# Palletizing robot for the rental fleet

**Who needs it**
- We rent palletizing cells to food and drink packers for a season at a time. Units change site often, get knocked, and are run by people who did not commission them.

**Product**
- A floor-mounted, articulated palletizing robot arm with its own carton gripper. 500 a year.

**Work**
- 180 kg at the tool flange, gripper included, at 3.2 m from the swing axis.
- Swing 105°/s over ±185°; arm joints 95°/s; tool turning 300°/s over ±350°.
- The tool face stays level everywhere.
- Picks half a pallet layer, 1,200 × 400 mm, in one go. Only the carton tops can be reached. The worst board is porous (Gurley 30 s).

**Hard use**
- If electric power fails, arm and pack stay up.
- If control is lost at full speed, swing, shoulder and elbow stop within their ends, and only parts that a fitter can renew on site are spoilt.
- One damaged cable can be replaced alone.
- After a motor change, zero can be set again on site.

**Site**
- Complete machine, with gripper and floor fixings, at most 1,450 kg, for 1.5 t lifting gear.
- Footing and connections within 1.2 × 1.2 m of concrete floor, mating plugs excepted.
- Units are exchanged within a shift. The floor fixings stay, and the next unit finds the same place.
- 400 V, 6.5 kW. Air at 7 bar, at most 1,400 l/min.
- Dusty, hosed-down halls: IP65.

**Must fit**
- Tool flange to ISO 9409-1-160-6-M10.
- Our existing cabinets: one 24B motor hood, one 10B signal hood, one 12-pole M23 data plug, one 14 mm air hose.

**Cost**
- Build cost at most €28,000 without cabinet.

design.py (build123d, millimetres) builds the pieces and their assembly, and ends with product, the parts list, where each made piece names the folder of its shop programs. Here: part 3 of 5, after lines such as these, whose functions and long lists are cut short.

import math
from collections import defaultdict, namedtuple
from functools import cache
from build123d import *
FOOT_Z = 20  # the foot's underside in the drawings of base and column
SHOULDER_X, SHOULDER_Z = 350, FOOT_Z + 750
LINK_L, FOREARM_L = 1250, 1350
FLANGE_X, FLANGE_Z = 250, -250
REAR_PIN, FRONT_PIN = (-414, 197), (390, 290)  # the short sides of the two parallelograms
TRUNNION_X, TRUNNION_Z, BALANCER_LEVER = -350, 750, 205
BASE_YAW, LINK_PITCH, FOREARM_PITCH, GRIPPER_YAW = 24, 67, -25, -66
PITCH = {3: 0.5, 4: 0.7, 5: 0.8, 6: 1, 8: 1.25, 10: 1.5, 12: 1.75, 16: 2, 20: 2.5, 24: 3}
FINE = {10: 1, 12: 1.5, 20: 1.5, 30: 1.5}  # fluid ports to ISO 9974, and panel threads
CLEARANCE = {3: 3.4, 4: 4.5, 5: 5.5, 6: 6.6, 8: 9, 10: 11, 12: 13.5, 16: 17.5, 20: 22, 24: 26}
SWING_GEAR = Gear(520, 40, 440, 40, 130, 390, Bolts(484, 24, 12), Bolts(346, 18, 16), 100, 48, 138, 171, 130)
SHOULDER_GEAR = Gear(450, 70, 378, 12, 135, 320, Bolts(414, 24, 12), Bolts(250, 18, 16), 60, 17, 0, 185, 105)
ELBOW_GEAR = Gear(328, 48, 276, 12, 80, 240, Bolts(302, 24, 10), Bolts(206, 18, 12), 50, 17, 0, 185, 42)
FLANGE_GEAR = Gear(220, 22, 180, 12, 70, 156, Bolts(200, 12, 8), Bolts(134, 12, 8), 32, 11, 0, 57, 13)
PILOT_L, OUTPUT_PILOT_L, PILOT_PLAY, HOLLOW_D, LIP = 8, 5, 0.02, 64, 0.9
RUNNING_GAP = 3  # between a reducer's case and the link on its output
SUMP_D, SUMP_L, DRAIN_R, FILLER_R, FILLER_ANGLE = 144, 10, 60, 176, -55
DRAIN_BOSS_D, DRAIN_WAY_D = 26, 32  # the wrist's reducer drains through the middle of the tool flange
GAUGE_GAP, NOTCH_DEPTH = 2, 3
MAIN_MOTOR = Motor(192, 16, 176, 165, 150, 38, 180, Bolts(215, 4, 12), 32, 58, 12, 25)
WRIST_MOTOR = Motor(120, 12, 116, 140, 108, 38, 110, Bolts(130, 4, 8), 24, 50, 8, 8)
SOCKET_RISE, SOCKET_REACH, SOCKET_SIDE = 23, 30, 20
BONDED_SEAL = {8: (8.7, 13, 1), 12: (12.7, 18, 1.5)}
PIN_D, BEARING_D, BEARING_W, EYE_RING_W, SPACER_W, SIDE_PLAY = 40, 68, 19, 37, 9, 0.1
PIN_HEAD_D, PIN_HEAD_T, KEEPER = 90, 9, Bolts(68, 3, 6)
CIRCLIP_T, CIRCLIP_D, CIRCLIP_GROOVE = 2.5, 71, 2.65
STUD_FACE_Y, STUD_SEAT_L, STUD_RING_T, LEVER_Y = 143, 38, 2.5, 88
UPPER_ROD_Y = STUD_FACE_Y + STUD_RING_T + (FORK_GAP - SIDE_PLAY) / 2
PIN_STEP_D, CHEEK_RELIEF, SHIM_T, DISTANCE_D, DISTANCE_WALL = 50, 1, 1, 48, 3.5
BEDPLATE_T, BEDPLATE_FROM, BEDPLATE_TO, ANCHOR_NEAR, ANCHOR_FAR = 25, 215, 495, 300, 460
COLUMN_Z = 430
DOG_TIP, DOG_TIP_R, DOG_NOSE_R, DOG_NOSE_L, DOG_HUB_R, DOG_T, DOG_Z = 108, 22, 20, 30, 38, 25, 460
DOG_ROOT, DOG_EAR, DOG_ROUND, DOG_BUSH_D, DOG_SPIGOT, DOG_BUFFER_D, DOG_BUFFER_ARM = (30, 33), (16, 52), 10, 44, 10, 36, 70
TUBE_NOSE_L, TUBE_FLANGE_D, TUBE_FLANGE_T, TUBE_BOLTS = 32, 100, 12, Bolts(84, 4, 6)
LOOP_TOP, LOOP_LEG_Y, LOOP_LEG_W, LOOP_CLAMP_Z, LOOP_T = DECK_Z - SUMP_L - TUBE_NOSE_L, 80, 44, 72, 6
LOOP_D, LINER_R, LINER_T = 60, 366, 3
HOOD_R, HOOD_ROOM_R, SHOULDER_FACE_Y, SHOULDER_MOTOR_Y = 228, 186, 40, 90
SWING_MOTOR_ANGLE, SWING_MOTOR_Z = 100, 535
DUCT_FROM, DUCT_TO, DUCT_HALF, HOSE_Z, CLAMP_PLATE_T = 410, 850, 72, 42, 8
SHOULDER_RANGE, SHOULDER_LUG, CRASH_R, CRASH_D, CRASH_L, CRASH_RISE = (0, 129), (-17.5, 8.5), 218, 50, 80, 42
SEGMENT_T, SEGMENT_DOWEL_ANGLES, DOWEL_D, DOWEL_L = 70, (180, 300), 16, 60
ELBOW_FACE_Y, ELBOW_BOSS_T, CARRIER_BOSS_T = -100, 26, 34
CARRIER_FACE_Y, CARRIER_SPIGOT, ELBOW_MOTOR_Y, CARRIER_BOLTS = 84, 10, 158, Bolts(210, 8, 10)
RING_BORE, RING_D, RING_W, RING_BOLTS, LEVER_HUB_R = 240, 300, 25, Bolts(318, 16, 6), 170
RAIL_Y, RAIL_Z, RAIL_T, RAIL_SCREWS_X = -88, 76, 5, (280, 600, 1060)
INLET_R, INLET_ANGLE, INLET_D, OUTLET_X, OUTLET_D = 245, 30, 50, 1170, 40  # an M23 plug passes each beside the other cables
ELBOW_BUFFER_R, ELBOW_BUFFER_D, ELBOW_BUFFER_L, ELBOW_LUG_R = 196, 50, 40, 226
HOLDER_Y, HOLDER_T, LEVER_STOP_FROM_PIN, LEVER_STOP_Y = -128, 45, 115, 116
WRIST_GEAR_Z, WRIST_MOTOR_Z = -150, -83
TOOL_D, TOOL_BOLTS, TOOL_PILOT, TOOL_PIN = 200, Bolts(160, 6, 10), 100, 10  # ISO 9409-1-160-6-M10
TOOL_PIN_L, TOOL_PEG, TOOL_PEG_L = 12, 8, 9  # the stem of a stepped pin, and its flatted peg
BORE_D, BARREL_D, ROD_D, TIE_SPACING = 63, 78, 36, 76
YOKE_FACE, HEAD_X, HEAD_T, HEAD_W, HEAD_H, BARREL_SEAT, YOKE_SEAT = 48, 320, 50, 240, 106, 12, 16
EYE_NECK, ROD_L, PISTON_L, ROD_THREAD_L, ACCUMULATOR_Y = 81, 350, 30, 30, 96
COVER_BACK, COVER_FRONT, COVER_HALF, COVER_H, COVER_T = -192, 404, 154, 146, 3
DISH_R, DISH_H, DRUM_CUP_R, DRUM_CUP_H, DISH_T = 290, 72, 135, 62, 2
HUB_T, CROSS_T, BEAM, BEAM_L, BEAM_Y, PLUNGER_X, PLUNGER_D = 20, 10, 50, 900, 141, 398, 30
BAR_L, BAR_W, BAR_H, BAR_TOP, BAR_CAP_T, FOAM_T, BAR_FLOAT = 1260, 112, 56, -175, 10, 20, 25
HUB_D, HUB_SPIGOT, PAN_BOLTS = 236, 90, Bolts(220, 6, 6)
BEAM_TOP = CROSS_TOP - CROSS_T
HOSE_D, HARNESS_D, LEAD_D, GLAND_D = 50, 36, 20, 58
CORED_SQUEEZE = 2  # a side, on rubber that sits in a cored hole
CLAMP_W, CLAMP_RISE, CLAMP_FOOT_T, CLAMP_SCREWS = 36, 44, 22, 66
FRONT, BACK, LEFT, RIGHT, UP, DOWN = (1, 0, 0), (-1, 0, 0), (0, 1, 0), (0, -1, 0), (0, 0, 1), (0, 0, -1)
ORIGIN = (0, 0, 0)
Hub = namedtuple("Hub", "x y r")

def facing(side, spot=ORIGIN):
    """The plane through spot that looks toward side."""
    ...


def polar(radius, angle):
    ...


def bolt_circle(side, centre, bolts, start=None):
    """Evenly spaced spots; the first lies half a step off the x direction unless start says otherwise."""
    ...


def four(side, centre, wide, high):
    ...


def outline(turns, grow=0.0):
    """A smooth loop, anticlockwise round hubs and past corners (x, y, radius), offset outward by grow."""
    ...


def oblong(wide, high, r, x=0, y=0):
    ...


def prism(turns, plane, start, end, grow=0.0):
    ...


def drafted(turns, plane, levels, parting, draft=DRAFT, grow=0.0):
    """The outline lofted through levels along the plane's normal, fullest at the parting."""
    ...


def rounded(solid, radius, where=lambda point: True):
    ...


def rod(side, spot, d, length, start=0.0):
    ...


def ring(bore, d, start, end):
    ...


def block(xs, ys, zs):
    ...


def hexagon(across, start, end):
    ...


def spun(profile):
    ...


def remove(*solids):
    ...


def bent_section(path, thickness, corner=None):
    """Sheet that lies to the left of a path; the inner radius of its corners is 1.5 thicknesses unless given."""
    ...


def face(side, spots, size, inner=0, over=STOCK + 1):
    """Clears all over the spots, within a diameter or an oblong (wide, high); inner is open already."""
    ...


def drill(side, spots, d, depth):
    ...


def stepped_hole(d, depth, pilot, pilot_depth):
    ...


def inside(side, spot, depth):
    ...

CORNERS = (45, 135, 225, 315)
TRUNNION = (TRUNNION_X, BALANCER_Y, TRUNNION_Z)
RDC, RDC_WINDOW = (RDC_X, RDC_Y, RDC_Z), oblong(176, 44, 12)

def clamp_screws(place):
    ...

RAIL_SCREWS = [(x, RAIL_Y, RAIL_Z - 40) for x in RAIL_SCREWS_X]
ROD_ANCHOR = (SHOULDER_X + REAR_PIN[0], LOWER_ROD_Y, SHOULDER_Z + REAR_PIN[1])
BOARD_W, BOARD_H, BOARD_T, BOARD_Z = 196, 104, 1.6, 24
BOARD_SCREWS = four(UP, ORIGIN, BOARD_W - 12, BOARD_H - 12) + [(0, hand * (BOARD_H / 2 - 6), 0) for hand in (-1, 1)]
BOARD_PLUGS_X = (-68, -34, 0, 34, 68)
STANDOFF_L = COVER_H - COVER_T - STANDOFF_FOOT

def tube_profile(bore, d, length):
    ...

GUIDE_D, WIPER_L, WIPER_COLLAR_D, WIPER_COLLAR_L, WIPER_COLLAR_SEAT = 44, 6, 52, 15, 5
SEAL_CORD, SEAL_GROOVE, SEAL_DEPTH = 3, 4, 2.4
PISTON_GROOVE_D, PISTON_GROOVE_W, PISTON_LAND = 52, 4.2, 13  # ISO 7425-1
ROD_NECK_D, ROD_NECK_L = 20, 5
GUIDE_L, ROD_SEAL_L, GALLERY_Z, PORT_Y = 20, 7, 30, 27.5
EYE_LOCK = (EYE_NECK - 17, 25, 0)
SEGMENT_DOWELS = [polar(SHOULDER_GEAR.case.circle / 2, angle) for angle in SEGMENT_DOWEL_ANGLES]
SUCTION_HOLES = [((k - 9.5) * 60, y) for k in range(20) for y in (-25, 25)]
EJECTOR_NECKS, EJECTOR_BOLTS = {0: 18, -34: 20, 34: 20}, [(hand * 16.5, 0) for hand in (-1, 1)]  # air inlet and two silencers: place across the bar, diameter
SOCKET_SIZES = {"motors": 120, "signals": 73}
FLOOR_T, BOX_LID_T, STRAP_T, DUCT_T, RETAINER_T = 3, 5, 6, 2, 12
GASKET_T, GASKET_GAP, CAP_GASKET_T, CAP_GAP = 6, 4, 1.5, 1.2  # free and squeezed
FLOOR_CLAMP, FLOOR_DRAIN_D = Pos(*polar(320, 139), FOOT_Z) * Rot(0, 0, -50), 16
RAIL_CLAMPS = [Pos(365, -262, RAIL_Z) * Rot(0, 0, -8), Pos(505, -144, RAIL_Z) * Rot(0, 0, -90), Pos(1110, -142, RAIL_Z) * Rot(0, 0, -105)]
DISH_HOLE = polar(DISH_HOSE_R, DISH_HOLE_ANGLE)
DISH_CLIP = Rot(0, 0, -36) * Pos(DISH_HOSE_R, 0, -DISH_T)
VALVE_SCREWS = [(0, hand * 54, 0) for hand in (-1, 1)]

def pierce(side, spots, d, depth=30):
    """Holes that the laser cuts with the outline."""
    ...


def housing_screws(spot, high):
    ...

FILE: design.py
def make_suction_foam():
    # Seals on the carton with 80 cells of 19.7 cm2. On the most porous liner (Gurley 30 s) they leak 40 l/min for each kPa, and the four ejectors keep
    # 30 kPa: 4.7 kN, against 1.3 kN of weight and 4.2 kN in a full swing at full reach
    with BuildPart() as part:
        extrude(Face(outline(oblong(BAR_L, BAR_W, 3))), FOAM_T, dir=UP)
        remove(*[prism(oblong(50, 40, 6, x, y), Plane.XY, 0, FOAM_T) for x, y in SUCTION_HOLES])
    return part.part


DUCT_H = CLAMP_RISE + HOSE_D / 2 + 3
BEND_PATHS = {
    "conduit_cover": [(-DUCT_HALF - 26, 0), (-DUCT_HALF, 0), (-DUCT_HALF, DUCT_H), (DUCT_HALF, DUCT_H), (DUCT_HALF, 0), (DUCT_HALF + 26, 0)],
    "hose_rail": [(RAIL_Y, RAIL_Z - 56), (RAIL_Y, RAIL_Z), (-300, RAIL_Z)],
    "loop_bracket": [(LOOP_LEG_Y, LOOP_CLAMP_Z - LOOP_TOP - CLAMP_SCREWS / 2 - 10), (LOOP_LEG_Y, 0), (-TUBE_FLANGE_D / 2 - 2, 0)],
}


def make_conduit_cover():
    length = DUCT_TO - DUCT_FROM
    with BuildPart() as part:
        extrude(Face(Plane.YZ * bent_section(BEND_PATHS["conduit_cover"], DUCT_T)), length / 2, both=True)
        pierce(UP, four(UP, ORIGIN, length - 80, 2 * DUCT_HALF + 30), 7, 5)
    return part.part


def make_hose_rail():
    plan = [(255, -60, 5), (255, -135, 10), (316, -190, 30), (316, -286, 12), (412, -292, 12), (412, -240, 12), (374, -226, 12), (374, -190, 20),
            (430, -136, 20), (480, -136, 10), (480, -186, 10), (530, -186, 10), (530, -136, 10), (1066, -126, 10), (1080, -186, 10), (1145, -186, 10), (1145, -60, 5)]
    with BuildPart() as part:
        extrude(Face(Plane.YZ * bent_section(BEND_PATHS["hose_rail"], RAIL_T)), FOREARM_L, dir=FRONT)
        add(prism(plan, Plane.XY, -50, 100), mode=Mode.INTERSECT)
        pierce(RIGHT, RAIL_SCREWS, 10, 8)
        drill(UP, [spot for place in RAIL_CLAMPS for spot in clamp_screws(place)], CLEARANCE[6], RAIL_T + 1)
    return part.part


LOOP_CLAMP = Location(facing(LEFT, (0, LOOP_LEG_Y, LOOP_CLAMP_Z - LOOP_TOP))) * Rot(0, 0, 90)


def make_loop_bracket():
    half, leg = TUBE_FLANGE_D / 2 - 4, LOOP_LEG_W / 2
    side = [(half, -half, 24), (half, 30, 20), (leg, 54, 6), (leg, 100, 2)]
    with BuildPart() as part:
        extrude(Face(Plane.YZ * bent_section(BEND_PATHS["loop_bracket"], LOOP_T)), TUBE_FLANGE_D, both=True)
        add(prism(side + [(-x, y, r) for x, y, r in side[::-1]], Plane.XY, -LOOP_TOP, 1), mode=Mode.INTERSECT)
        pierce(UP, [ORIGIN], HOLLOW_D + 2)
        pierce(UP, bolt_circle(UP, ORIGIN, TUBE_BOLTS), CLEARANCE[6])
        pierce(LEFT, clamp_screws(LOOP_CLAMP), CLEARANCE[6])
    return part.part


SPUN_PATHS = {
    "hose_dish": [(TOOL_D / 2 + 0.5, 0), (DISH_R - 4, 0), (DISH_R, DISH_H)],
    "hose_drum": [(TOOL_D / 2 + 0.5, 0), (DRUM_CUP_R - 3, 0), (DRUM_CUP_R, DRUM_CUP_H)],
}
SPUN_CORNER = 14


def spun_pan(name):
    revolve(Face(Plane.XZ * bent_section(SPUN_PATHS[name], DISH_T, SPUN_CORNER)), Axis.Z)
    drill(UP, bolt_circle(UP, (0, 0, DISH_T), PAN_BOLTS), CLEARANCE[PAN_BOLTS.size], DISH_T + 1)


def make_hose_dish():
    with BuildPart() as part:
        spun_pan("hose_dish")
        drill(UP, [(*DISH_HOLE, DISH_T)], 32, DISH_T + 1)
        drill(UP, [(x, y, DISH_T) for x, y, _ in clamp_screws(DISH_CLIP)], CLEARANCE[6], DISH_T + 1)
    return part.part


def make_hose_drum():
    with BuildPart() as part:
        spun_pan("hose_drum")
    return part.part


# Counterbalance cover: two like shells, vacuum formed

# Notches for the trunnion, the rod, and the pressure gauge and filling valve
COVER_NOTCHES = [((0, 0, 0), (92, 2 * COVER_HALF + 40), 46), ((COVER_FRONT, 0, 0), (80, 76), 38), ((HEAD_X + GALLERY_Z, 0, 0), (48, 2 * COVER_HALF + 40), 22)]
COVER_RIM = oblong(COVER_FRONT - COVER_BACK + 12, 2 * COVER_HALF + 4, 1, (COVER_FRONT + COVER_BACK) / 2)


def cover_body(wall, below=0):
    """Tail, strap, hood and nose: arches that differ in their inset, crown and shoulder."""
    def arch(start, end, inset, crown, shoulder, edge, lean=11):
        half = [(COVER_HALF + 2, -60, 30), (COVER_HALF - 6, shoulder, crown / 3 + 26), (62, COVER_H, crown)]
        ends = [(start - 2, -45, 5), (end + lean / 4, -45, 5), (end - lean, 190, 5), (start + 12, 190, 5)]
        body = prism(half + [(-y, z, r) for y, z, r in half[::-1]], Plane.YZ, -300, 500, -wall - inset) & prism(ends, Plane.XZ, -200, 200, -wall)
        return rounded(body & block((-300, 500), (-200, 200), (-below, 200)), edge - wall, lambda p: p.Z > 1)

    return arch(-28, 46, 0, 110, 92, 4).fuse(arch(COVER_BACK, 0, 10, 40, 78, 14), arch(20, HEAD_X + 32, 5, 110, 92, 14), arch(HEAD_X - 6, COVER_FRONT, 12, 110, 70, 10, 40))


def make_balancer_cover():
    with BuildPart() as part:
        add([cover_body(0), prism(COVER_RIM, Plane.XY, 0, COVER_T)])
        remove(cover_body(COVER_T, 1))
        for spot, size, height in COVER_NOTCHES:
            face(DOWN, [inside(DOWN, spot, height)], size, over=height + 1)
        drill(UP, [(0, 0, COVER_H)], 10, 10)
    return part.part


def make_resolver_board():
    with BuildPart() as part:
        extrude(Face(outline(oblong(BOARD_W, BOARD_H, 3))), BOARD_T, dir=UP)
        pierce(UP, BOARD_SCREWS, 3.2)
    return part.part



CAP_HEAD = {3: (5.5, 2.5), 4: (7, 3), 5: (8.5, 4), 6: (10, 5), 8: (13, 6), 10: (16, 8), 12: (18, 10), 16: (24, 14), 20: (30, 17)}  # head, key
BUTTON_HEAD = {6: (10.5, 3.3, 4), 8: (14, 4.4, 5)}  # head, height, key
HEXAGON = {6: (10, 5.2), 8: (13, 6.8), 10: (16, 8.4), 12: (18, 10.8), 20: (30, 18), 24: (36, 21.5), 30: (46, 21)}  # across flats, nut height
WASHER = {8: (8.4, 16, 1.6), 12: (13, 24, 2.5), 16: (17, 30, 3), 20: (21, 37, 3), 24: (25, 44, 4)}


def built(solids, less=()):
    with BuildPart() as part:
        add(list(solids))
        if less:
            remove(*less)
    return part.part


def shank(size, length):
    return [(0, -length), (size / 2, -length, 0.6), (size / 2, 0)]


def make_cap_screw(size, length):
    head, key = CAP_HEAD[size]
    return built([spun(shank(size, length) + [(head / 2, 0), (head / 2, size, size / 12), (0, size)])], [hexagon(key, 0.45 * size, size)])


def make_button_screw(size, length):
    head, height, key = BUTTON_HEAD[size]
    dome = [(head / 2, 0), (head / 2, 0.5), (0.4 * head, 0.6 * height), (0.62 * key, height), (0, height)]
    return built([spun(shank(size, length) + dome)], [hexagon(key, 0.4 * height, height)])


def make_hexagon_bolt(size, length, head):
    return built([spun(shank(size, length) + [(0, 0)]), hexagon(HEXAGON[size][0], 0, head)])


def make_set_screw(size, length):
    return built([make_pin(size, -length, 0)], [hexagon(size / 2, -4, 0)])


def make_lock_nut(size):
    across, height = HEXAGON[size]
    collar = spun([(0, height), (0.47 * across, height), (0.4 * across, height + 0.3 * size), (0, height + 0.3 * size)])
    return built([hexagon(across, 0, height), collar], [rod(UP, ORIGIN, size, 30)])


def make_nut(size, height=None):
    return built([hexagon(HEXAGON[size][0], 0, height or HEXAGON[size][1])], [rod(UP, ORIGIN, size, 30)])


def make_washer(size):
    return built([ring(*WASHER[size][:2], 0, WASHER[size][2])])


def make_pin(d, start, end):
    return built([spun([(0, start), (d / 2, start, 0.6), (d / 2, end, 0.6), (0, end)])])


def make_locating_pin(across=20):
    """Its head has a tapered nose, and flats if it is less than 20 across."""
    pin = spun([(0, 0), (10.02, 0, 1), (10.02, 20), (9.97, 20), (9.97, 32), (7, 42), (0, 42)])
    return built([pin], [block(xs, (-11, 11), (20, 42)) for xs in ((-12, -across / 2), (across / 2, 12))])


def make_tool_pin():
    """It clocks what a spigot centres, so its peg is flatted toward the spigot; its step shuts it in between the two pieces."""
    peg, stem = (TOOL_PEG - 0.02) / 2, (TOOL_PIN + 0.02) / 2
    pin = spun([(0, -TOOL_PEG_L), (peg, -TOOL_PEG_L, 1), (peg, 0.3), (stem, 0.3), (stem, TOOL_PIN_L, 0.6), (0, TOOL_PIN_L)])
    return built([pin], [block(xs, (-6, 6), (-TOOL_PEG_L, 0)) for xs in ((-6, -2), (2, 6))])


def make_ring(bore, d, width):
    return built([spun(tube_profile(bore, d, width))])


def make_o_ring(bore):
    with BuildPart() as part:
        Torus((bore + SEAL_CORD) / 2, SEAL_CORD / 2)
    return part.part


def make_cone():
    return built([spun([(PIN_D / 2, 0, 1), (30, 0, 0.5), (26.5, BEARING_W, 0.5), (PIN_D / 2, BEARING_W, 1)])])


def make_cup():
    return built([spun([(30.04, 0, 0.5), (BEARING_D / 2, 0, 0.5), (BEARING_D / 2, BEARING_W, 1), (26.54, BEARING_W, 0.5)])])


def make_circlip():
    return built([ring(60, CIRCLIP_D, 0, CIRCLIP_T)], [block((0, 40), (-8, 8), (0, CIRCLIP_T))])


def thread(size, start, end, male=False, pitches=PITCH):
    return {"male": male, "d": size, "pitch": pitches[size], "from": list(start), "to": list(end)}


def stud(size, length, pitches=PITCH):
    return [thread(size, ORIGIN, (0, 0, -length), True, pitches)]


def seal_bore(gear):
    """The O-ring in a reducer's output face lies just inside its bolts."""
    return gear.output.circle - gear.output.size - 11


def plug_places(gear):
    """Fill and drain plug by part: in the rim of the case, or at the top and in the sump of an upright reducer."""
    if gear.offset:
        return {"case": [Location(facing(DOWN, (*polar(FILLER_R, FILLER_ANGLE), -gear.back)))], "carrier": [Pos(DRAIN_R, 0, gear.length + SUMP_L)]}
    rim = [Rot(0, 0, angle) * Location(facing(FRONT, (gear.flange_d / 2 - 2, 0, gear.flange_t / 2))) for angle in (90, 270)]
    return {"case": rim[:1], "carrier": [Pos(0, 0, gear.length + SUMP_L)]} if gear is FLANGE_GEAR else {"case": rim, "carrier": []}


def pinion_tip(gear):
    return -10 if gear.offset else gear.length - 5


def centre_screw(gear, motor, reach):
    """Length of the screw that draws the input gear onto the motor's shaft, and the level of its head, which is sunk in the gear's tip."""
    end = motor.shaft_l - reach - 2 * motor.centre
    length = (pinion_tip(gear) - motor.centre - end) // 10 * 10
    return length, end + length


def reducer_parts(gear, motor, reach):
    """Name, shape and threads of each part; z = 0 is the mounting face, and the motor's flange lies reach behind it."""
    # Teeth, lobes and rollers are left off
    length, output, body, rim = gear.length, gear.output_d / 2, gear.body_d / 2, gear.flange_d / 2
    bore, journal, crank = output + 6, output - 10, gear.crank_r / 4
    levels = [round(share * length) for share in (0.2, 0.22, 0.36, 0.5, 0.52, 0.72, 0.78)]
    hold, discs, between, discs_end, flange, bearing_end, chamber = levels
    spur = gear.crank_r - gear.sun_r - 0.3
    centre = HOLLOW_D + 8.1 if gear.offset else 0
    cranks = [(*polar(gear.crank_r, angle), 0) for angle in (0, 120, 240)]
    posts = [(*polar(0.62 * output, angle), 0) for angle in (60, 180, 300)]
    axis = (gear.offset, 0, 0)
    stem, tip, (_, head) = 17 if gear.offset else gear.sun_r, pinion_tip(gear), centre_screw(gear, motor, reach)
    sleeve, mouth, seal_seat = motor.shaft_d / 2 + 9, 5 - reach, head - BONDED_SEAL[motor.centre][2]
    neck = sleeve if mouth + motor.shaft_l - 2 > -gear.back else stem
    case_end, plugs = length - OUTPUT_PILOT_L - RUNNING_GAP, plug_places(gear)
    steady = [ring(62, 78, -gear.back - 14, -gear.back)] if reach > 2 * motor.shaft_l else []  # a long input gear runs in a bearing at the back of the case

    wall = [(0, -gear.back), (body - 8, -gear.back, 1), (body - 8, -PILOT_L), (body - PILOT_PLAY, -PILOT_L, 1), (body - PILOT_PLAY, 0),
            (rim, 0, 1), (rim, gear.flange_t, 2), (body, gear.flange_t), (body, case_end, 2), (bore, case_end), (bore, flange), (output, flange),
            (output, hold), (bore, hold), (bore, 0), (output - 2, 0), (output - 2, 7 - gear.back), (0, 7 - gear.back)]
    holes = [rod(UP, spot, CLEARANCE[gear.case.size], gear.flange_t) for spot in bolt_circle(UP, ORIGIN, gear.case)]
    holes += [place * hole for place in plugs["case"] for hole in (stepped_hole(10, 10, 5, rim - output), rod(UP, ORIGIN, 16, 3))]
    holes += [rod(DOWN, axis, 2 * neck + 10, gear.back)]
    nose = length + SUMP_L + TUBE_NOSE_L  # the hollow reducer's cable tube turns with its case, and ends in a flange
    tube = [rod(UP, ORIGIN, HOLLOW_D + 8, nose + gear.back, -gear.back), rod(DOWN, (0, 0, nose), TUBE_FLANGE_D, TUBE_FLANGE_T)] if gear.offset else []
    tube_taps = bolt_circle(UP, (0, 0, nose), TUBE_BOLTS) if tube else []
    holes += [rod(DOWN, spot, TUBE_BOLTS.size, TUBE_FLANGE_T) for spot in tube_taps]
    # The shoulder's reducer is ordered with two H7 holes in its flange, for the dowels of the stop segment
    holes += [rod(DOWN, (x, y, gear.flange_t), DOWEL_D, DOWEL_L / 2) for x, y in SEGMENT_DOWELS if gear is SHOULDER_GEAR]
    case = built([spun(wall)] + tube + steady, holes + [rod(UP, ORIGIN, HOLLOW_D, 400, -200) for _ in tube])

    groove = seal_bore(gear) / 2 + SEAL_CORD / 2
    plates = [rod(UP, ORIGIN, 2 * journal, hold), spun([(0, flange), (journal, flange), (journal, bearing_end), (output - 4, bearing_end),
                                                        (output - 4, bearing_end + 1), (output, bearing_end + 1), (output, length - 7),
                                                        (output - PILOT_PLAY, length - 6), (output - PILOT_PLAY, length, 1), (0, length)])]
    taps = bolt_circle(UP, (0, 0, length), gear.output)
    depth = length - bearing_end if gear.output.size > 8 else 18
    rooms = [rod(UP, ORIGIN, 2 * gear.sun_r + 2, length - 4), ring(2 * groove - SEAL_GROOVE, 2 * groove + SEAL_GROOVE, length - SEAL_DEPTH, length)]
    rooms += [room for spot in cranks for room in (rod(UP, spot, 2 * crank, length - 4), rod(UP, spot, 2 * spur + 2, length - chamber - 4, chamber))]
    rooms += [rod(UP, ORIGIN, 2 * neck + 2, hold / 2)] + [rod(DOWN, spot, gear.output.size, depth) for spot in taps]
    if tube:
        rooms += [rod(UP, ORIGIN, centre, length + SUMP_L), rod(DOWN, (0, 0, length + SUMP_L), HOLLOW_D + 26, 7)]
    for place in plugs["carrier"]:
        plates.append(rod(UP, ORIGIN, SUMP_D if tube else DRAIN_BOSS_D, SUMP_L, length))
        rooms.append(place * stepped_hole(10, 10, 9, 16))
    carrier = built(plates + [rod(UP, spot, 0.36 * output, flange - hold, hold) for spot in posts], rooms)

    windows = [rod(UP, spot, 2 * crank + 6, length) for spot in cranks] + [rod(UP, spot, 0.36 * output + 6, length) for spot in posts]
    disc = built([ring(2 * gear.sun_r + 6, 2 * output - 2.4, discs, between - 0.5)], windows)
    throws = [rod(UP, (1, 0, 0), 2 * crank + 6, between - discs, discs), rod(UP, (-1, 0, 0), 2 * crank + 6, between - discs, between)]
    crankshaft = built([rod(UP, ORIGIN, 2 * crank, length - 5), rod(UP, ORIGIN, 2 * spur, length - chamber - 6, chamber + 1), *throws])

    pinion = built([spun([(0, mouth), (sleeve, mouth, 1), (sleeve, mouth + motor.shaft_l - 2, 2), (stem, mouth + motor.shaft_l - 2), (stem, tip, 1), (0, tip)])],
                   [Pos(0, 0, -reach) * keyed_shaft(motor, 0), rod(UP, ORIGIN, CLEARANCE[motor.centre], tip - mouth, mouth),
                    rod(UP, ORIGIN, CAP_HEAD[motor.centre][0] + 1, tip - seal_seat, seal_seat)])
    ports = {part: [thread(10, place.position, (place * Pos(0, 0, -10)).position, pitches=FINE) for place in places] for part, places in plugs.items()}
    parts = {
        "case": (case, ports["case"] + [thread(TUBE_BOLTS.size, spot, inside(UP, spot, TUBE_FLANGE_T)) for spot in tube_taps]),
        "carrier": (carrier, [thread(gear.output.size, spot, inside(UP, spot, depth)) for spot in taps] + ports["carrier"]),
        "main bearing": (make_ring(2 * journal + 0.06, 2 * bore, hold), []),
        "output seal": (make_ring(2 * (output - LIP), 2 * bore, 7), []),
        "input seal": (make_ring(2 * (neck - LIP), 2 * neck + 10, 7), []),
        "cycloid disc": (disc, []),
        "crankshaft": (crankshaft, []),
        "input gear": (pinion, []),
    }
    places = {
        "main bearing": [Pos(0, 0, 0), Pos(0, 0, flange)],
        "output seal": [Pos(0, 0, length - 16)],
        "input seal": [Pos(gear.offset, 0, -gear.back)],
        "cycloid disc": [Pos(1, 0, 0), Pos(-1, 0, between - discs)],
        "crankshaft": [Pos(spot) for spot in cranks],
        "input gear": [Pos(axis)],
        "input bearing": [Pos(0, 0, -gear.back - 14)],
        "tube seal": [Pos(0, 0, length + SUMP_L - 7)],
    }
    if steady:
        parts["input bearing"] = (make_ring(2 * neck + 0.06, 62, 14), [])
    if gear.offset:
        wheel = gear.offset - stem - 0.3
        parts["tube seal"] = (make_ring(HOLLOW_D + 8 - 2 * LIP, HOLLOW_D + 26, 7), [])
        parts["centre gear"] = (built([spun([(centre / 2, -28), (wheel, -28), (wheel, -10), (gear.sun_r, -10), (gear.sun_r, length - 4), (centre / 2, length - 4)])]), [])
    return {name: (shape, threads, places.get(name, [Pos(0, 0, 0)])) for name, (shape, threads) in parts.items()}


def keyed_shaft(motor, key_from=10):
    return rod(UP, ORIGIN, motor.shaft_d, motor.shaft_l) + block((0, motor.shaft_d / 2 + 3), (-4, 4), (key_from, motor.shaft_l - 4))


def socket_feet(motor):
    """Power and resolver socket stand on the motor's +x side, staggered so that each can be turned."""
    return [facing(FRONT, (motor.body / 2, hand * SOCKET_SIDE, 28 + hand * 15 - motor.body_l)) for hand in (1, -1)]


def motor_parts(motor):
    """Name, shape and threads of each part; z = 0 is the flange's face, and the shaft points to +z."""
    rear, half, room = -motor.body_l, motor.body / 2, 0.86 * motor.body
    bolts = bolt_circle(UP, ORIGIN, motor.bolts)
    gap_d, bearing_d, stack = 0.56 * motor.body, 2 * motor.shaft_d, (rear + 52, -motor.flange_t - 10)
    flange = prism(oblong(motor.flange, motor.flange, 18), Plane.XY, -motor.flange_t, 0)
    barrel = rounded(prism(oblong(motor.body, motor.body, 8), Plane.XY, rear, -motor.flange_t), 3, lambda p: p.Z < rear + 1)
    flutes = [rod(DOWN, spot, 2.2 * motor.bolts.size + (motor.body - 116) / 5, motor.body_l, motor.flange_t) for spot in bolts]
    holes = [rod(DOWN, spot, CLEARANCE[motor.bolts.size], motor.flange_t) for spot in bolts]
    holes += [rod(DOWN, ORIGIN, room, motor.body_l, motor.flange_t), rod(DOWN, ORIGIN, bearing_d, 30), rod(UP, ORIGIN, motor.shaft_d + 1, 5)]
    holes += [foot * rod(DOWN, ORIGIN, 16, 16) for foot in socket_feet(motor)]
    housing = built([flange, barrel, spun([(0, 0), (motor.pilot / 2, 0), (motor.pilot / 2, 4, 0.5), (0, 4)])], flutes + holes)

    end = rear - motor.cap_l
    lid = rounded(prism(oblong(motor.cap, motor.cap, 8), Plane.XY, end, rear), 4, lambda p: p.Z < end + 1)
    scallops = [rod(DOWN, (*polar(0.8 * motor.cap, angle), rear), 0.56 * motor.cap, motor.cap_l) for angle in CORNERS]
    cap = built([lid, rod(DOWN, (0, 0, end), 0.22 * motor.cap, 9), rod(UP, (0, 0, rear), room, 4)], scallops + [rod(UP, (0, 0, end + 5), bearing_d, 60)])

    rotor = built([keyed_shaft(motor), rod(DOWN, ORIGIN, motor.shaft_d, -end - 8), rod(UP, ORIGIN, gap_d - 2, stack[1] - stack[0], stack[0]),
                   rod(UP, ORIGIN, 0.6 * motor.body, 3, rear + 28.3)], [rod(DOWN, (0, 0, motor.shaft_l), motor.centre, 2.5 * motor.centre)])
    brake = built([ring(motor.shaft_d + 6, 0.7 * motor.body, rear + 4, rear + 37)], [rod(UP, ORIGIN, 0.6 * motor.body + 4, 3.6, rear + 28)])
    here = [Pos(0, 0, 0)]
    return {
        "housing": (housing, [], here),
        "stator": (built([ring(gap_d, room, *stack)]), [], here),
        "rotor": (rotor, [thread(motor.centre, (0, 0, motor.shaft_l), (0, 0, motor.shaft_l - 2.5 * motor.centre))], here),
        "bearing": (make_ring(motor.shaft_d + 0.06, bearing_d, 14), [], [Pos(0, 0, -14), Pos(0, 0, rear - 10)]),
        "brake": (brake, [], here),
        "resolver": (built([ring(motor.shaft_d + 1, bearing_d, end + 5, end + 22)]), [], here),
        "end cap": (cap, [], here),
    }

def make_motor_socket():
    """An M23 elbow; its mouth looks along +x."""
    tube = rod(FRONT, (-13, 0, SOCKET_RISE), 25, 13 + SOCKET_REACH)
    return built([rod(DOWN, ORIGIN, 16, 6), rod(UP, ORIGIN, 22, SOCKET_RISE), tube])


def clamp_rise(bore):
    return bore / 2 + CLAMP_RISE - HOSE_D / 2


def make_hose_clamp(bore):
    """A hinged clamp; the hose runs along y."""
    rise, reach = clamp_rise(bore), CLAMP_SCREWS / 2 + 8
    shape = [(-reach, 0, 2), (reach, 0, 2), (reach, CLAMP_FOOT_T, 3), Hub(0, rise, bore / 2 + 9), (-reach, CLAMP_FOOT_T, 3)]
    screws = clamp_screws(Pos(0, 0, 0))
    holes = [rod(UP, spot, CLEARANCE[6], 90) for spot in screws] + [rod(UP, spot, 12, 90, CLAMP_FOOT_T) for spot in screws]
    return built([prism(shape, Plane.XZ, -CLAMP_W / 2, CLAMP_W / 2)], holes + [rod(LEFT, (0, -30, rise), bore, 60)])


def make_grommet(bore, d, length):
    return built([spun([(bore / 2, -length, 1), (d / 2, -length, 1), (d / 2, 0), (d / 2 + 3, 0), (d / 2 + 3, 4, 1), (bore / 2, 4, 1)])])


def make_cable_entry():
    body = [prism(RDC_WINDOW, Plane.XY, -17, 0, CORED_SQUEEZE), prism(RDC_WINDOW, Plane.XY, 0, 3, 7)]
    return built(body, [prism(RDC_WINDOW, Plane.XY, -7, 3, -5), *[rod(DOWN, (x, 0, 0), 7, 30) for x in BOARD_PLUGS_X]])


def make_buffer(d, height, size, length):
    return built([spun(shank(size, length) + [(d / 2, 0), (d / 2, height, 2), (0, height)])])


def make_gauge_cartridge(length):
    # The pin, which only the dial gauge moves, is drawn at rest as part of its sleeve
    pin = [(0, -length), (2, -length, 1.5), (2, 6 - length), (4, 6 - length), (4, -9)]
    return built([spun(pin + shank(10, 9)[1:] + [(6.5, 0), (6.5, 18, 1), (0, 18)]), hexagon(15, 0, 6)])


def make_grease_nipple():
    return built([spun(shank(6, 6) + [(2.4, 0), (2.4, 6), (3.2, 7), (3.2, 10, 1.2), (0, 10)]), hexagon(9, 0, 4)])


def make_screw_plug(size, head):
    return built([spun(shank(size, 8) + [(head / 2, 0), (head / 2, 4, 1), (0, 4)])], [hexagon(size / 2, 0, 4)])


def make_hood_socket(high):
    return built([prism(oblong(43, high, 5), Plane.XY, 0, 28), prism(oblong(43, high + 20, 5), Plane.XY, 0, 5), prism(oblong(34, high - 11, 3), Plane.XY, -8, 0)],
                 [rod(UP, spot, CLEARANCE[4], 5) for spot in housing_screws(ORIGIN, high)])


def make_hood(high):
    shell = rounded(drafted(oblong(43, high, 8), Plane.XY, (0, 72), 0), 5, lambda p: p.Z > 1)
    return built([shell, prism(oblong(50, high - 30, 4), Plane.XY, 4, 20), hexagon(34, 72, 104)])


def make_bulkhead():
    return built([spun(shank(20, 18) + [(12, 0), (12, 26, 1), (0, 26)]), hexagon(27, 0, 6)], [rod(UP, ORIGIN, 12, 20, 8)])


def make_accumulator():
    shell = rounded(rod(UP, ORIGIN, 92, 165, 18), 40)
    return built([spun(shank(20, 16) + [(0, 0)]), hexagon(32, 0, 22), shell], [rod(UP, ORIGIN, 9, 45, -16), rounded(rod(UP, ORIGIN, 82, 155, 23), 35)])


def make_pressure_gauge():
    return built([spun(shank(12, 9) + [(9, 0), (9, 2), (20, 2), (20, 15, 2), (0, 15)])])


def make_standoff():
    return built([spun(shank(8, 12) + [(0, 0)]), hexagon(17, 0, STANDOFF_L)], [rod(DOWN, (0, 0, STANDOFF_L), 8, 18)])


def make_rod_boot():
    """From its cuff on the wiper's collar to its cuff behind the rod's eye."""
    cuff, step = WIPER_COLLAR_L - WIPER_COLLAR_SEAT, (BOOT_L - 20) / 8
    folds = [(33 if k % 2 else 22 if k else 28, cuff + 1 + k * step) for k in range(9)]
    outside = [(WIPER_COLLAR_D / 2 + 3, 0), (WIPER_COLLAR_D / 2 + 3, cuff), *folds, (ROD_D / 2 + 3, BOOT_L)]
    within = [(WIPER_COLLAR_D / 2 - 0.5, 0), (WIPER_COLLAR_D / 2 - 0.5, cuff), *[(r - 2, z) for r, z in folds], (ROD_D / 2 - 0.5, BOOT_L - 8), (ROD_D / 2 - 0.5, BOOT_L)]
    return built([spun(outside + within[::-1])])


SLEEVE_END, PLUNGER_FOOT = -BEAM - STRAP_T - 32, BAR_TOP - BEAM_TOP
SPRING_SEAT = PLUNGER_FOOT + 8


def make_plunger_sleeve():
    return built([spun([(0, SLEEVE_END), (PLUNGER_D / 2, SLEEVE_END), (PLUNGER_D / 2, 0), (22, 0), (22, 3), (0, 3)]), hexagon(36, 3, 13)], [rod(UP, ORIGIN, 14.1, 200, -100)])


def make_plunger_rod():
    """It hangs by its head, and rises until its shoulder meets the sleeve. The sleeve's nut, 28.4 inside, passes its foot and spring."""
    stem = [(11.5, PLUNGER_FOOT), (11.5, SPRING_SEAT), (9, SPRING_SEAT), (9, SLEEVE_END - BAR_FLOAT), (7, SLEEVE_END - BAR_FLOAT), (7, 13)]
    return built([spun([(0, PLUNGER_FOOT - 15), (6, PLUNGER_FOOT - 15, 0.6), (6, PLUNGER_FOOT), *stem, (11, 13), (11, 30, 1), (0, 30)])])


VALVE_PORTS = {"air in": (0, 13), "air on": (30, 13), "signal": (-26, 30), "sense": (-34, 8)}
VALVE_FACE, VALVE_OUTLETS, FITTING_MOUTH, SENSE_MOUTH = -50, [(71, hand * 32, 14) for hand in (-1, 1)], (28, 0, 17), (0, 0, 16)
EJECTOR_NECK_L = CAP_GAP + BAR_CAP_T + 1


def make_valve_block():
    body = [block((VALVE_FACE, 55), (-44, 44), (0, 50)), block((-14, 14), (-63, 63), (0, 10)), rod(FRONT, (55, 0, 30), 34, 70)]
    valves = [block((x, x + 30), (-36, 36), (50, 74)) for x in (-42, 12)]
    ports = [rod(BACK, spot, 15, 16) for spot in VALVE_OUTLETS]
    return built(body + valves + ports, [rod(UP, spot, CLEARANCE[6], 10) for spot in VALVE_SCREWS])


def make_ejector():
    """It lies inside the bar; its air inlet and silencers come out through the end cap."""
    necks = [rod(UP, (x, 0, 0), d, EJECTOR_NECK_L) for x, d in EJECTOR_NECKS.items()]
    holes = [rod(DOWN, (x, 0, EJECTOR_NECK_L), d - 3 if x else 12, 12) for x, d in EJECTOR_NECKS.items()]
    holes += [rod(DOWN, (x, y, 0), 5, 12) for x, y in EJECTOR_BOLTS] + [rod(UP, (x, 0, -190), 16, 30) for x in EJECTOR_NECKS]
    return built([prism(oblong(96, 22, 5), Plane.XY, -190, 0)] + necks, holes)


def make_check_valve():
    # The ball is left off
    return built([spun(shank(10, 8) + [(6.5, 0), (6.5, 2), (0, 2)])], [rod(UP, ORIGIN, 4, 10, -8)])


def make_sense_fitting():
    return built([spun(shank(5, 5) + [(4.5, 0), (4.5, SENSE_MOUTH[2], 0.5), (0, SENSE_MOUTH[2])])], [rod(UP, ORIGIN, 2.5, 30, -5)])


def make_elbow_fitting():
    return built([spun(shank(12, 9) + [(8, 0), (8, 26, 2), (0, 26)]), hexagon(17, 0, 6), rod(BACK, FITTING_MOUTH, 15, 28)],
                 [rod(UP, ORIGIN, 6, 28, -9), rod(BACK, FITTING_MOUTH, 5, 28)])


# Where the links stand

COLUMN = Pos(0, 0, BEDPLATE_T - FOOT_Z) * Rot(0, 0, 180)
BASE = COLUMN * Rot(0, 0, BASE_YAW)
LINK = COLUMN * Pos(SHOULDER_X, 0, SHOULDER_Z) * Rot(0, -LINK_PITCH, 0)
LEVER = LINK * Pos(LINK_L, 0, 0) * Rot(0, LINK_PITCH, 0)
FOREARM = LEVER * Rot(0, -FOREARM_PITCH, 0)
WRIST = FOREARM * Pos(FOREARM_L, 0, 0) * Rot(0, FOREARM_PITCH, 0)
TOOL = WRIST * Pos(FLANGE_X, 0, FLANGE_Z) * Rot(0, 0, GRIPPER_YAW)
LOWER_ROD = COLUMN * Pos(ROD_ANCHOR) * Rot(0, -LINK_PITCH, 0)
UPPER_ROD = LEVER * Pos(FRONT_PIN[0], UPPER_ROD_Y, FRONT_PIN[1]) * Rot(0, -FOREARM_PITCH, 0)


def balancer(link_pitch):
    """Length and pitch of the counterbalance from its trunnion to its eye."""
    x, z = polar(BALANCER_LEVER, link_pitch + 90)
    run, rise = SHOULDER_X + x - TRUNNION_X, SHOULDER_Z + z - TRUNNION_Z
    return math.hypot(run, rise), math.degrees(math.atan2(rise, run))


BALANCER_L, BALANCER_PITCH = balancer(LINK_PITCH)
CYLINDER = COLUMN * Pos(TRUNNION) * Rot(0, -BALANCER_PITCH, 0)
PISTON_X, BOOT_L = BALANCER_L - EYE_NECK - ROD_L, BALANCER_L - EYE_NECK - HEAD_X - HEAD_T - 2


def on(frame, side, spot=ORIGIN):
    """The place at a spot of a link whose z looks toward side."""
    return frame * Location(facing(side, spot))


def lift(z):
    return Pos(0, 0, z)


def point(frame, spot=ORIGIN):
    return [round(v, 4) for v in (frame * Pos(spot)).position]


def way(frame, side=UP):
    return [round(v, 7) for v in (frame * Pos(side)).position - frame.position]


# The pieces

ORANGE, GRAPHITE, BLACK, YELLOW = "#f2780c paint", "#57534e paint", "#26262a paint", "#e3cf2e paint"
IRON, CAST_AL, BAR_AL, SHEET_AL = "ductile iron", "aluminium A356", "aluminium 6061-T6", "aluminium 5052-H32"  # the cast links are heat treated to T6
MILD, S355, C45, CRMO = "mild steel S235", "structural steel S355", "steel C45", "alloy steel 42CrMo4"
MADE = {
    "Bedplate": (MILD, "#6a6866 paint"), "Base frame": (IRON, ORANGE), "Floor plate": (MILD, "zinc steel"), "Service cover": (MILD, ORANGE),
    "Connector box": (CAST_AL, BLACK), "Connector plate": (MILD, BLACK), "Rotating column": (IRON, ORANGE),
    "Stop dog": ("wear steel 450 HB", "blackened steel"), "Dog bush": (C45, "zinc steel"), "Board box": (CAST_AL, GRAPHITE), "Resolver board": ("FR4", "green"),
    "Link arm": (CAST_AL, ORANGE), "Conduit cover": (SHEET_AL, BLACK), "Clamp plate": (MILD, ORANGE),
    "Forearm": (CAST_AL, GRAPHITE), "Forearm lid": (SHEET_AL, GRAPHITE),
    "Swing stop post": (S355, "zinc steel"), "Wiper collar": (C45, "blackened steel"),
    "Wrist bearing seat": (C45, "blackened steel"), "Motor carrier": (BAR_AL, ORANGE), "Lever spacer": (BAR_AL, "aluminium"),
    "Conduit holder": (S355, ORANGE), "Hose rail": (SHEET_AL, "aluminium"), "Elbow lever": (CAST_AL, ORANGE), "Bearing retainer": (MILD, ORANGE),
    "Lower rod": (CAST_AL, ORANGE), "Rod bracket": (CAST_AL, ORANGE), "Upper rod tube": (BAR_AL, GRAPHITE), "Upper rod eye": (BAR_AL, GRAPHITE),
    "Rod stud": (CRMO, ORANGE), "Fork pin": (CRMO, ORANGE), "Wrist pin": (CRMO, ORANGE), "Trunnion pin": (CRMO, "blackened steel"),
    "Bearing spacer": (C45, "blackened steel"), "Wrist housing": (CAST_AL, ORANGE), "Tool flange": (CRMO, "blackened steel"),
    "Trunnion yoke": (IRON, BLACK), "Cylinder barrel": (S355, BLACK), "Cylinder head": (C45, "blackened steel"),
    "Piston": ("cast iron", "steel"), "Piston rod": (CRMO, "chrome"), "Piston rod eye": (C45, "blackened steel"), "Balancer cover": ("ABS", "#2c2c30 plastic"),
    "Hose dish": (SHEET_AL, YELLOW), "Hose drum": (SHEET_AL, YELLOW), "Gripper hub": (BAR_AL, "aluminium"), "Cross plate": (MILD, YELLOW),
    "Gripper beam": (MILD, YELLOW), "Ejector strap": (MILD, "zinc steel"), "Vacuum bar": ("aluminium 6063-T6", "aluminium"),
    "Bar end cap": (BAR_AL, "#2d2f6b paint"), "Suction foam": ("foam", "dark grey foam"), "Bar gasket": ("rubber NBR", "black rubber"),
    "Box gasket": ("foam", "black foam"), "Lid gasket": ("foam", "black foam"), "Board box gasket": ("foam", "black foam"),  # closed-cell
    "Stop segment": (S355, "#4a4038 paint"), "Hood cap": (MILD, ORANGE), "Pin cap": (S355, "zinc steel"), "Floor liner": ("acetal (POM)", "white plastic"),
    "Loop bracket": (MILD, "zinc steel"), "Wrist distance tube": (S355, "steel"), "Trunnion distance tube": (S355, "steel"), "Nut bar": (S355, "zinc steel"),
}
PIECES = {name: {"folder": name.lower().replace(" ", "_"), "material": material, "finish": finish} for name, (material, finish) in MADE.items()}
PIECES["Piston rod"]["threads"] = [thread(24, (0, 0, -ROD_NECK_L), (0, 0, -ROD_THREAD_L), True), thread(24, (0, 0, ROD_L + ROD_NECK_L), (0, 0, ROD_L + ROD_THREAD_L), True)]
PIECES["Trunnion yoke"]["threads"] = [thread(12, spot, inside(FRONT, spot, 26)) for spot in four(FRONT, (YOKE_FACE, 0, 0), TIE_SPACING, TIE_SPACING)]
PIECES["Piston"]["threads"] = [thread(24, (0, 0, PISTON_L - ROD_NECK_L), ORIGIN)]
PIECES["Piston rod eye"]["threads"] = [thread(24, (EYE_NECK, 0, 0), (EYE_NECK - ROD_THREAD_L - 5, 0, 0)), thread(6, EYE_LOCK, inside(LEFT, EYE_LOCK, 13))]
BOUGHT = {}  # name: the function that draws it
PLACES, BODIES, JOINS = defaultdict(list), defaultdict(list, base=[]), []


def buy(name, catalogue, draw, finish=None, grams=None, **more):
    given = {"bought": catalogue, "finish": finish, "grams": grams, **more}
    PIECES[name], BOUGHT[name] = {key: value for key, value in given.items() if value}, draw
    return name


def copies(name, body, places):
    first = len(PLACES[name])
    PLACES[name] += places
    names = [f"{name}-{first + k + 1}" for k in range(len(places))]
    BODIES[body] += names
    return names


def put(name, body, *places, travel=60, side=UP, join=None):
    """A step of the assembly: copies come in along a direction of their own, z unless side says otherwise."""
    names = copies(name, body, list(places))
    JOINS.extend([copy, *join] for copy in names if join)
    return {"put": names, "from": way(places[0], side), "travel": travel}


def group(name, steps, frame, side, travel):
    return [{"group": name, "steps": steps}, {"put": ["@" + name], "from": way(frame, side), "travel": travel}]


def screws(size, length, body, frame, side, spots, rise=0, finish=None, locked=False):
    name = f"{'Painted cap' if finish else 'Cap'} screw M{size}x{length}" + " with thread lock" * (locked or length < 2.75 * size)
    buy(name, f"ISO4762 M{size}x{length}", lambda: make_cap_screw(size, length), finish)
    return put(name, body, *[on(frame, side, spot) * lift(rise) for spot in spots], travel=length + 5)


def button_screws(size, length, body, frame, side, spots, rise=0, lock="thread lock"):
    name = buy(f"Button screw M{size}x{length}" + f" with {lock}", f"ISO7380 M{size}x{length}", lambda: make_button_screw(size, length), "zinc steel")
    return put(name, body, *[on(frame, side, spot) * lift(rise) for spot in spots], travel=length + 5)


def nuts(size, body, *places, travel=40):
    return put(buy(f"Nut M{size}", f"ISO4032 M{size}", lambda: make_nut(size), "zinc steel"), body, *places, travel=travel)


def lock_nuts(size, body, *places, travel=25):
    return put(buy(f"Lock nut M{size}", f"ISO7040 M{size}", lambda: make_lock_nut(size), "zinc steel"), body, *places, travel=travel)


def washers(size, body, *places):
    return put(buy(f"Washer M{size}", f"ISO7089 M{size}", lambda: make_washer(size), "zinc steel"), body, *places, travel=40)


def o_ring(bore, body, place):
    return put(buy(f"O-ring {bore}x{SEAL_CORD}", f"ORING {bore}x{SEAL_CORD}", lambda: make_o_ring(bore), material="rubber FKM"), body, place, travel=30)


TAPERED = "tapered roller bearing 32008 X, 40 x 68 x 19, greased, with its Nilos ring"  # the 0.3 mm ring is drawn as part of the cone
ROLLERS = "double-row cylindrical roller bearing NNF 5008, 40 x 68 x 38, sealed and greased"
CROSSED = "crossed roller bearing RB 24025, 240 x 300 x 25, sealed"
buy("Bearing cone", TAPERED, make_cone, "steel", 170)
buy("Bearing cup", TAPERED, make_cup, "steel", 100)
buy("Eye bearing inner ring", ROLLERS, lambda: make_ring(PIN_D, 53.9, 2 * BEARING_W), "steel", 270)
buy("Eye bearing outer ring", ROLLERS, lambda: make_ring(54, BEARING_D, EYE_RING_W), "steel", 290)
buy("Lever bearing inner ring", CROSSED, lambda: make_ring(RING_BORE, 269.9, RING_W), "steel", 2200)
buy("Lever bearing outer ring", CROSSED, lambda: make_ring(270, RING_D, RING_W), "steel", 2300)
buy("Support ring", "support ring DIN 988 40 x 50 x 2.5", lambda: make_ring(PIN_D + 0.1, 50, STUD_RING_T), "steel", 14)
buy("Circlip", "internal circlip DIN 472 68 x 2.5", make_circlip, "blackened steel", 20)
# The length that is bonded into the concrete, and that the nut draws against, is left off
buy("Anchor stud", "resin anchor stud M20, the end above the floor", lambda: make_pin(20, 0, 52), "zinc steel", 120, threads=[thread(20, ORIGIN, (0, 0, 52), True)])
buy("Foot bolt", "ISO4017 M24x65", lambda: make_hexagon_bolt(24, 65, 15), "zinc steel")
buy("Locating pin", "locating pin 20, round, hardened, with a tapered nose", make_locating_pin, "steel", 100)
buy("Flatted locating pin", "locating pin 20, flatted, hardened, with a tapered nose", lambda: make_locating_pin(8), "steel", 75)
buy("Bracket dowel", "ISO2338 8x20", lambda: make_pin(8, 0, 20))
buy("Stop dowel", "hardened dowel pin ISO 8735 16 m6 x 60", lambda: make_pin(DOWEL_D + 0.018, -DOWEL_L / 2, DOWEL_L / 2), "steel", 94)
buy("Levelling screw", "ISO4017 M20x35", lambda: make_hexagon_bolt(20, 35, 12.5), "blackened steel")
buy("Heavy washer M16", "hardened washer DIN 7349 17 x 40 x 6", lambda: make_ring(17, 40, 6), "zinc steel", 48)  # 75 MPa on the casting
buy("Pin shim", "laminated shim 51 x 90 x 1.5, peeled to suit in leaves of 0.05",
    lambda: built([ring(PIN_STEP_D + 1.5, PIN_HEAD_D, 0, SHIM_T)], [rod(UP, spot, 7, SHIM_T) for spot in bolt_circle(UP, ORIGIN, KEEPER)]), "stainless steel", 33)
buy("Tool pin", "stepped dowel pin 10 p6 / 8 f7, flatted, hardened and ground", make_tool_pin, "steel", 10)
buy("Tie rod", "ROD M12x360", lambda: make_pin(12, -360, 0))  # grade 10.9
buy("Set screw with thread lock", "ISO4026 M6x12", lambda: make_set_screw(6, 12))
buy("Post screw with thread lock", "ISO4026 M12x30", lambda: make_set_screw(12, 30))
buy("Earth stud", "ROD M8x55", lambda: make_pin(8, -55, 0), "brass")
buy("Earth screw", "ISO4017 M8x16", lambda: make_hexagon_bolt(8, 16, 5.3), "brass")
buy("Contact washer", "toothed contact washer M8, which cuts through paint", lambda: make_washer(8), "zinc steel", 2)
buy("Sealing washer", "bonded sealing washer M8", lambda: make_washer(8), "zinc steel", 2)
buy("Panel nut", "ISO4035 M20x1.5", lambda: make_nut(20, 10))
buy("Oil plug", "magnetic oil plug M10x1 with sealing ring", lambda: make_screw_plug(10, 15), "zinc steel", 10, threads=stud(10, 8, FINE))
buy("Filler hole plug", "screw plug M20x1.5 with sealing ring", lambda: make_screw_plug(20, 25), "zinc steel", 30, threads=stud(20, 8, FINE))
buy("Grease nipple", "grease nipple DIN 71412 A, M6 taper", make_grease_nipple, "zinc steel", 3, threads=stud(6, 6))
buy("Lifting hole plug", "screw plug M16", lambda: make_screw_plug(16, 28), "zinc steel", 30, threads=stud(16, 8))
buy("Dog buffer", "stop buffer 36 x 25, polyurethane on a steel core, M12 10.9 with thread lock", lambda: make_buffer(DOG_BUFFER_D, DOG_T, 12, 13), "black rubber", 70,
    threads=stud(12, 13))
buy("Shoulder stop buffer", "crash buffer 50 x 80, polyurethane face on a crush tube, 130 kN over 25, M12 with thread lock", lambda: make_buffer(CRASH_D, CRASH_L, 12, 13),
    "black plastic", 380, threads=stud(12, 13))
buy("Elbow stop buffer", "crash buffer 50 x 40, polyurethane face on a crush tube, 100 kN over 12, M12 with thread lock", lambda: make_buffer(ELBOW_BUFFER_D, ELBOW_BUFFER_L, 12, 13),
    "black plastic", 220, threads=stud(12, 13))
buy("Lever stop buffer", "crash buffer 50 x 80, polyurethane face on a crush tube, 24 kN over 45, M12 with thread lock", lambda: make_buffer(CRASH_D, CRASH_L, 12, 13),
    "black plastic", 240, threads=stud(12, 13))
buy("Hose clamp", "hinged conduit clamp 50, polyamide", lambda: make_hose_clamp(HOSE_D), "#3a3836 plastic", 110)
buy("Hose clip", "hinged cable clamp 20, aluminium", lambda: make_hose_clamp(LEAD_D), "aluminium", 120)
buy("Harness clamp", "hinged conduit clamp 60 with a hand latch, polyamide", lambda: make_hose_clamp(LOOP_D), "black plastic", 125)
buy("Harness grommet", "slit strain relief grommet for a bore of 64, which seals round each cable", lambda: make_grommet(HARNESS_D, HOLLOW_D + 2 * CORED_SQUEEZE, 20), "black rubber", 80,
    material="rubber NBR")
buy("Cable grommet", "slit strain relief grommet 32 for a bundle of 20", lambda: make_grommet(LEAD_D, 33, 10), "black rubber", 10, material="rubber NBR")
buy("Inlet grommet", "slit grommet for a bore of 50, which seals round each of four cables, IP66", lambda: make_grommet(22, INLET_D + 2 * CORED_SQUEEZE, 16), "black rubber", 45,
    material="rubber NBR")
buy("Outlet grommet", "slit strain relief grommet for a bore of 40, which seals round each of two cables, IP66", lambda: make_grommet(18, OUTLET_D + 3, 10), "black rubber", 18,
    material="rubber NBR")
buy("Breather drain", "breather drain plug M12x1.5 with sealing ring, IP66", lambda: make_screw_plug(12, 19), "stainless steel", 12, threads=stud(12, 8, FINE))
buy("Conduit gland", "push-in sleeve 58 whose ribs grip a corrugated conduit of 50", lambda: make_grommet(HOSE_D, GLAND_D + 2 * CORED_SQUEEZE, 20), "black rubber", 28,
    material="rubber NBR")
buy("Cable entry", "slit cable entry insert with a flange, for five cables of 7", make_cable_entry, "black rubber", 120, material="rubber NBR")
buy("Drain grommet", "drain grommet 16 with a duckbill lip, IP66", lambda: make_grommet(6, FLOOR_DRAIN_D + 1, FLOOR_T), "black rubber", 2, material="rubber NBR")
MOTOR_PAIR = "heavy-duty connector size 24B, socket and hood, 24 poles and earth, 25 A 600 V"
SIGNAL_PAIR = "heavy-duty connector size 10B, socket and hood, 24 poles 10 A"
buy("Motor socket X30", MOTOR_PAIR, lambda: make_hood_socket(SOCKET_SIZES["motors"]), "aluminium", 380)
buy("Motor plug X30", MOTOR_PAIR, lambda: make_hood(SOCKET_SIZES["motors"]), "#9a9a9c paint", 450)
buy("Signal socket X71", SIGNAL_PAIR, lambda: make_hood_socket(SOCKET_SIZES["signals"]), "aluminium", 220)
buy("Signal plug X71", SIGNAL_PAIR, lambda: make_hood(SOCKET_SIZES["signals"]), "#9a9a9c paint", 280)
buy("Data socket X31", "M23 panel socket, 12 poles", make_bulkhead, "nickel", 60, threads=stud(20, 18, FINE))
buy("Air bulkhead", "push-in bulkhead fitting for a hose of 14, 10 bar", make_bulkhead, "nickel", 60, threads=stud(20, 18, FINE))
buy("Accumulator", "diaphragm accumulator 0.7 l 250 bar, nitrogen at 75 bar, M20x1.5 with bonded sealing ring", make_accumulator, BLACK, 1500, threads=stud(20, 16, FINE))
buy("Pressure gauge", "pressure gauge 40, 0 to 250 bar, M12x1.5 with sealing ring", make_pressure_gauge, "stainless steel", 70, threads=stud(12, 9, FINE))
buy("Filling valve", "hydraulic filling valve M12x1.5, 400 bar, with sealing ring", lambda: make_screw_plug(12, 19), "zinc steel", 15, threads=stud(12, 8, FINE))
buy("Burst disc plug", "burst disc plug M12x1.5, 240 bar, with sealing ring", lambda: make_screw_plug(12, 19), "brass", 15, threads=stud(12, 8, FINE))
buy("Breather filter", "sintered bronze breather filter M12x1.5, 40 micron, with sealing ring", lambda: make_screw_plug(12, 19), "brass", 12, threads=stud(12, 8, FINE))
buy("Cover standoff", "hexagon standoff M8 x 90", make_standoff, "zinc steel", 160, threads=stud(8, 12) + [thread(8, (0, 0, STANDOFF_L), (0, 0, STANDOFF_L - 18))])
buy("Rod guide", "bronze bush 36 E7 x 44 s6 x 20", lambda: make_ring(ROD_D + 0.07, GUIDE_D + 0.05, GUIDE_L), "bronze", 85)  # pressed in, it closes to 36.03
buy("Rod wiper", "rod wiper 36 x 44 x 6", lambda: make_ring(ROD_D - 0.8, GUIDE_D + 0.4, WIPER_L), "black rubber", 4, material="rubber NBR")
buy("Rod seal", "rod seal 36 x 44 x 6, U-cup, 400 bar", lambda: make_ring(ROD_D - 1, GUIDE_D + 0.4, ROD_SEAL_L - 1), "black rubber", 4, material="rubber NBR")
buy("Piston seal", "piston seal 63 x 52 x 4.2, PTFE face on a rubber ring, 400 bar", lambda: make_ring(PISTON_GROOVE_D - 1, BORE_D + 0.8, PISTON_GROOVE_W), "black rubber", 6,
    material="rubber NBR")
buy("Rod boot", "bellows for a rod of 36, 40 closed and 310 open, with a band clip in each cuff", make_rod_boot, "black rubber", 60, material="rubber NBR")
PLUNGER = "spring plunger M30x1.5, 25 stroke, M12 foot with sealing thread lock, with its shot-peened compression spring 1.8 x 23 x 60 of 7 active coils"
buy("Spring plunger", PLUNGER, make_plunger_sleeve, "zinc steel", 480, threads=[thread(PLUNGER_D, (0, 0, -30), (0, 0, SLEEVE_END), True, FINE)])
buy("Lock nut M30", "nylon-insert nut DIN 985 M30x1.5", lambda: make_lock_nut(PLUNGER_D), "zinc steel", 210, threads=[thread(PLUNGER_D, ORIGIN, (0, 0, 30), pitches=FINE)])
buy("Plunger rod", PLUNGER, make_plunger_rod, "steel", 280, threads=[thread(12, (0, 0, PLUNGER_FOOT), (0, 0, PLUNGER_FOOT - 15), True)])
buy("Plunger spring", PLUNGER, lambda: built([ring(19.4, 23, SPRING_SEAT, SLEEVE_END)]), "zinc steel", 11)
buy("Vacuum ejector", "plug-in multi-stage vacuum ejector, 1080 l/min free and 305 at 30 kPa from 315 l/min of air at 6 bar, with non-return flaps and silencers", make_ejector,
    "black plastic", 420, threads=[thread(12, (0, 0, EJECTOR_NECK_L), (0, 0, EJECTOR_NECK_L - 12), pitches=FINE), *[thread(5, (x, y, 0), (x, y, -12)) for x, y in EJECTOR_BOLTS]])
buy("Valve block", "valve block 10 bar, 1000 l/min, with 24 V 2 W valves (open without power), air filter and vacuum switch", make_valve_block, "#8f8a84 paint", 900)
buy("Check valve", "ball check valve M10x1 with sealing ring, which shuts at 35 l/min over an uncovered cell", make_check_valve, "aluminium", 2, threads=stud(10, 8, FINE))
buy("Sense fitting", "push-in fitting M5 with sealing ring, for a hose of 4", make_sense_fitting, "#2f8fe0 plastic", 4, threads=stud(5, 5))
buy("Vacuum gauge", "vacuum gauge 40, 0 to -1 bar, M12x1.5 with sealing ring", make_pressure_gauge, "white plastic", 60, threads=stud(12, 9, FINE))
buy("Bar plug", "screw plug M12x1.5 with sealing ring", lambda: make_screw_plug(12, 19), "aluminium", 6, threads=stud(12, 8, FINE))
buy("Elbow fitting", "push-in elbow fitting M12x1.5 with sealing ring, for a hose of 8", make_elbow_fitting, "#2f8fe0 plastic", 20, threads=stud(12, 9, FINE))

# Sub-assemblies that recur

Axle = namedtuple("Axle", "name gear motor rating housing output reach sockets finish")
MOTOR_FINISH = {"housing": "#35322f paint", "end cap": "#35322f paint", "stator": "copper", "resolver": "copper", "socket": "nickel"}
MAIN_RATING = "AC servomotor 27 N m at standstill, 17.5 N m at 3000 rpm, 5.5 kW 600 V with resolver and 24 V holding brake 45 N m"
WRIST_RATING = "AC servomotor 11 N m at standstill, 7.3 N m at 3000 rpm, 2.3 kW 600 V with resolver and 24 V holding brake 13 N m"
SWING = Axle("Swing", SWING_GEAR, MAIN_MOTOR, MAIN_RATING, "column", "base", SWING_MOTOR_Z - COLUMN_Z, 180, "blackened steel")
SHOULDER_AXLE = Axle("Shoulder", SHOULDER_GEAR, MAIN_MOTOR, MAIN_RATING, "column", "link arm", SHOULDER_MOTOR_Y - SHOULDER_FACE_Y, 180, "#4a4038 paint")
ELBOW = Axle("Elbow", ELBOW_GEAR, MAIN_MOTOR, MAIN_RATING, "forearm", "link arm", ELBOW_MOTOR_Y - ELBOW_FACE_Y, 180, ORANGE)
FLANGE = Axle("Flange", FLANGE_GEAR, WRIST_MOTOR, WRIST_RATING, "wrist", "flange", WRIST_MOTOR_Z - WRIST_GEAR_Z, 180, "blackened steel")
SOCKETS = {}  # axle: the places of its power and resolver socket


def unit(prefix, catalogue, parts, kg, where, finish):
    """The copies of a bought unit's parts; they share its mass by their volumes."""
    volume = sum(shape.volume * len(places) for shape, _, places in parts.values())
    names = []
    for part, (shape, threads, places) in parts.items():
        body, frame = where(part)
        name = buy(f"{prefix} {part}", catalogue, lambda shape=shape: shape, finish(part), round(1000 * kg * shape.volume / volume),
                   threads=threads, material="rubber FKM" if "seal" in part else None)
        names += copies(name, body, [frame * place for place in places])
    return names


def fit_reducer(axle, case, output):
    """case and output: the reducer's frame, turned with the link that each is screwed to."""
    gear = axle.gear

    def where(part):
        if part in ("carrier", "cycloid disc", "crankshaft", "centre gear"):
            return axle.output, output
        return (f"{axle.name.lower()} rotor" if part == "input gear" else axle.housing), case

    def finish(part):
        return axle.finish if part in ("case", "carrier") else "black rubber" if "seal" in part else "steel"

    catalogue = f"two-stage cycloidal reducer {gear.flange_d}, {gear.ratio}:1, with angular-contact main bearings, oil filled"
    names = unit(f"{axle.name} reducer", catalogue, reducer_parts(gear, axle.motor, axle.reach), gear.kg, where, finish)
    names.remove(f"{axle.name} reducer input gear-1")  # it comes loose, and goes in on the motor
    plugs = [put("Oil plug", where(part)[0], where(part)[1] * place, travel=12) for part, places in plug_places(gear).items() for place in places]
    seal = o_ring(seal_bore(gear), axle.output, output * lift(gear.length - SEAL_DEPTH / 2))
    return group(f"{axle.name.lower()} reducer", [{"put": names}, *plugs, seal], case, UP, axle.reach + 20)


def case_screws(axle, case, length, raised=(), finish=None):
    """Screws of class 10.9 through a reducer's case; those at the raised spots also hold the stop segment."""
    gear = axle.gear
    spots = [spot for spot in bolt_circle(UP, ORIGIN, gear.case) if all(math.dist(spot[:2], other[:2]) > 1 for other in raised)]
    return [screws(gear.case.size, length + round(row[0][2]), axle.housing, case, UP, row, gear.flange_t, finish) for row in (spots, raised) if row]


def stop_dowels(body, frame, spots, *through):
    """The dowels are driven home on retaining compound; where they go through two pieces, these are screwed on and reamed together first."""
    step = put("Stop dowel", body, *[frame * Pos(spot) for spot in spots], travel=HOLDER_T + DOWEL_L / 2 + 5)
    JOINS.extend([dowel, piece, "press"] for dowel in step["put"] for piece in through)
    return step


def output_screws(axle, output, wall, length):
    """Screws of class 12.9, whose friction holds 1.9 times the drive's peak or more; in aluminium, on washers of 300 HV."""
    bolts, soft = axle.gear.output, axle.output == "link arm"
    spots = bolt_circle(UP, (0, 0, axle.gear.length + wall), bolts)
    steps = [washers(bolts.size, axle.output, *[output * Pos(spot) for spot in spots])] if soft else []
    return steps + [screws(bolts.size, length, axle.output, output, UP, spots, WASHER[bolts.size][2] if soft else 0)]


def fit_gauge(body, place, reach):
    """reach: from the cartridge's seat to the face that has the notch."""
    length = round(reach - GAUGE_GAP)
    name = buy(f"Gauge cartridge {length}", f"mastering gauge cartridge M10 x {length} with cap", lambda: make_gauge_cartridge(length), "brass", 25 + length // 3,
               threads=stud(10, 9))
    return put(name, body, place, travel=length + 5)
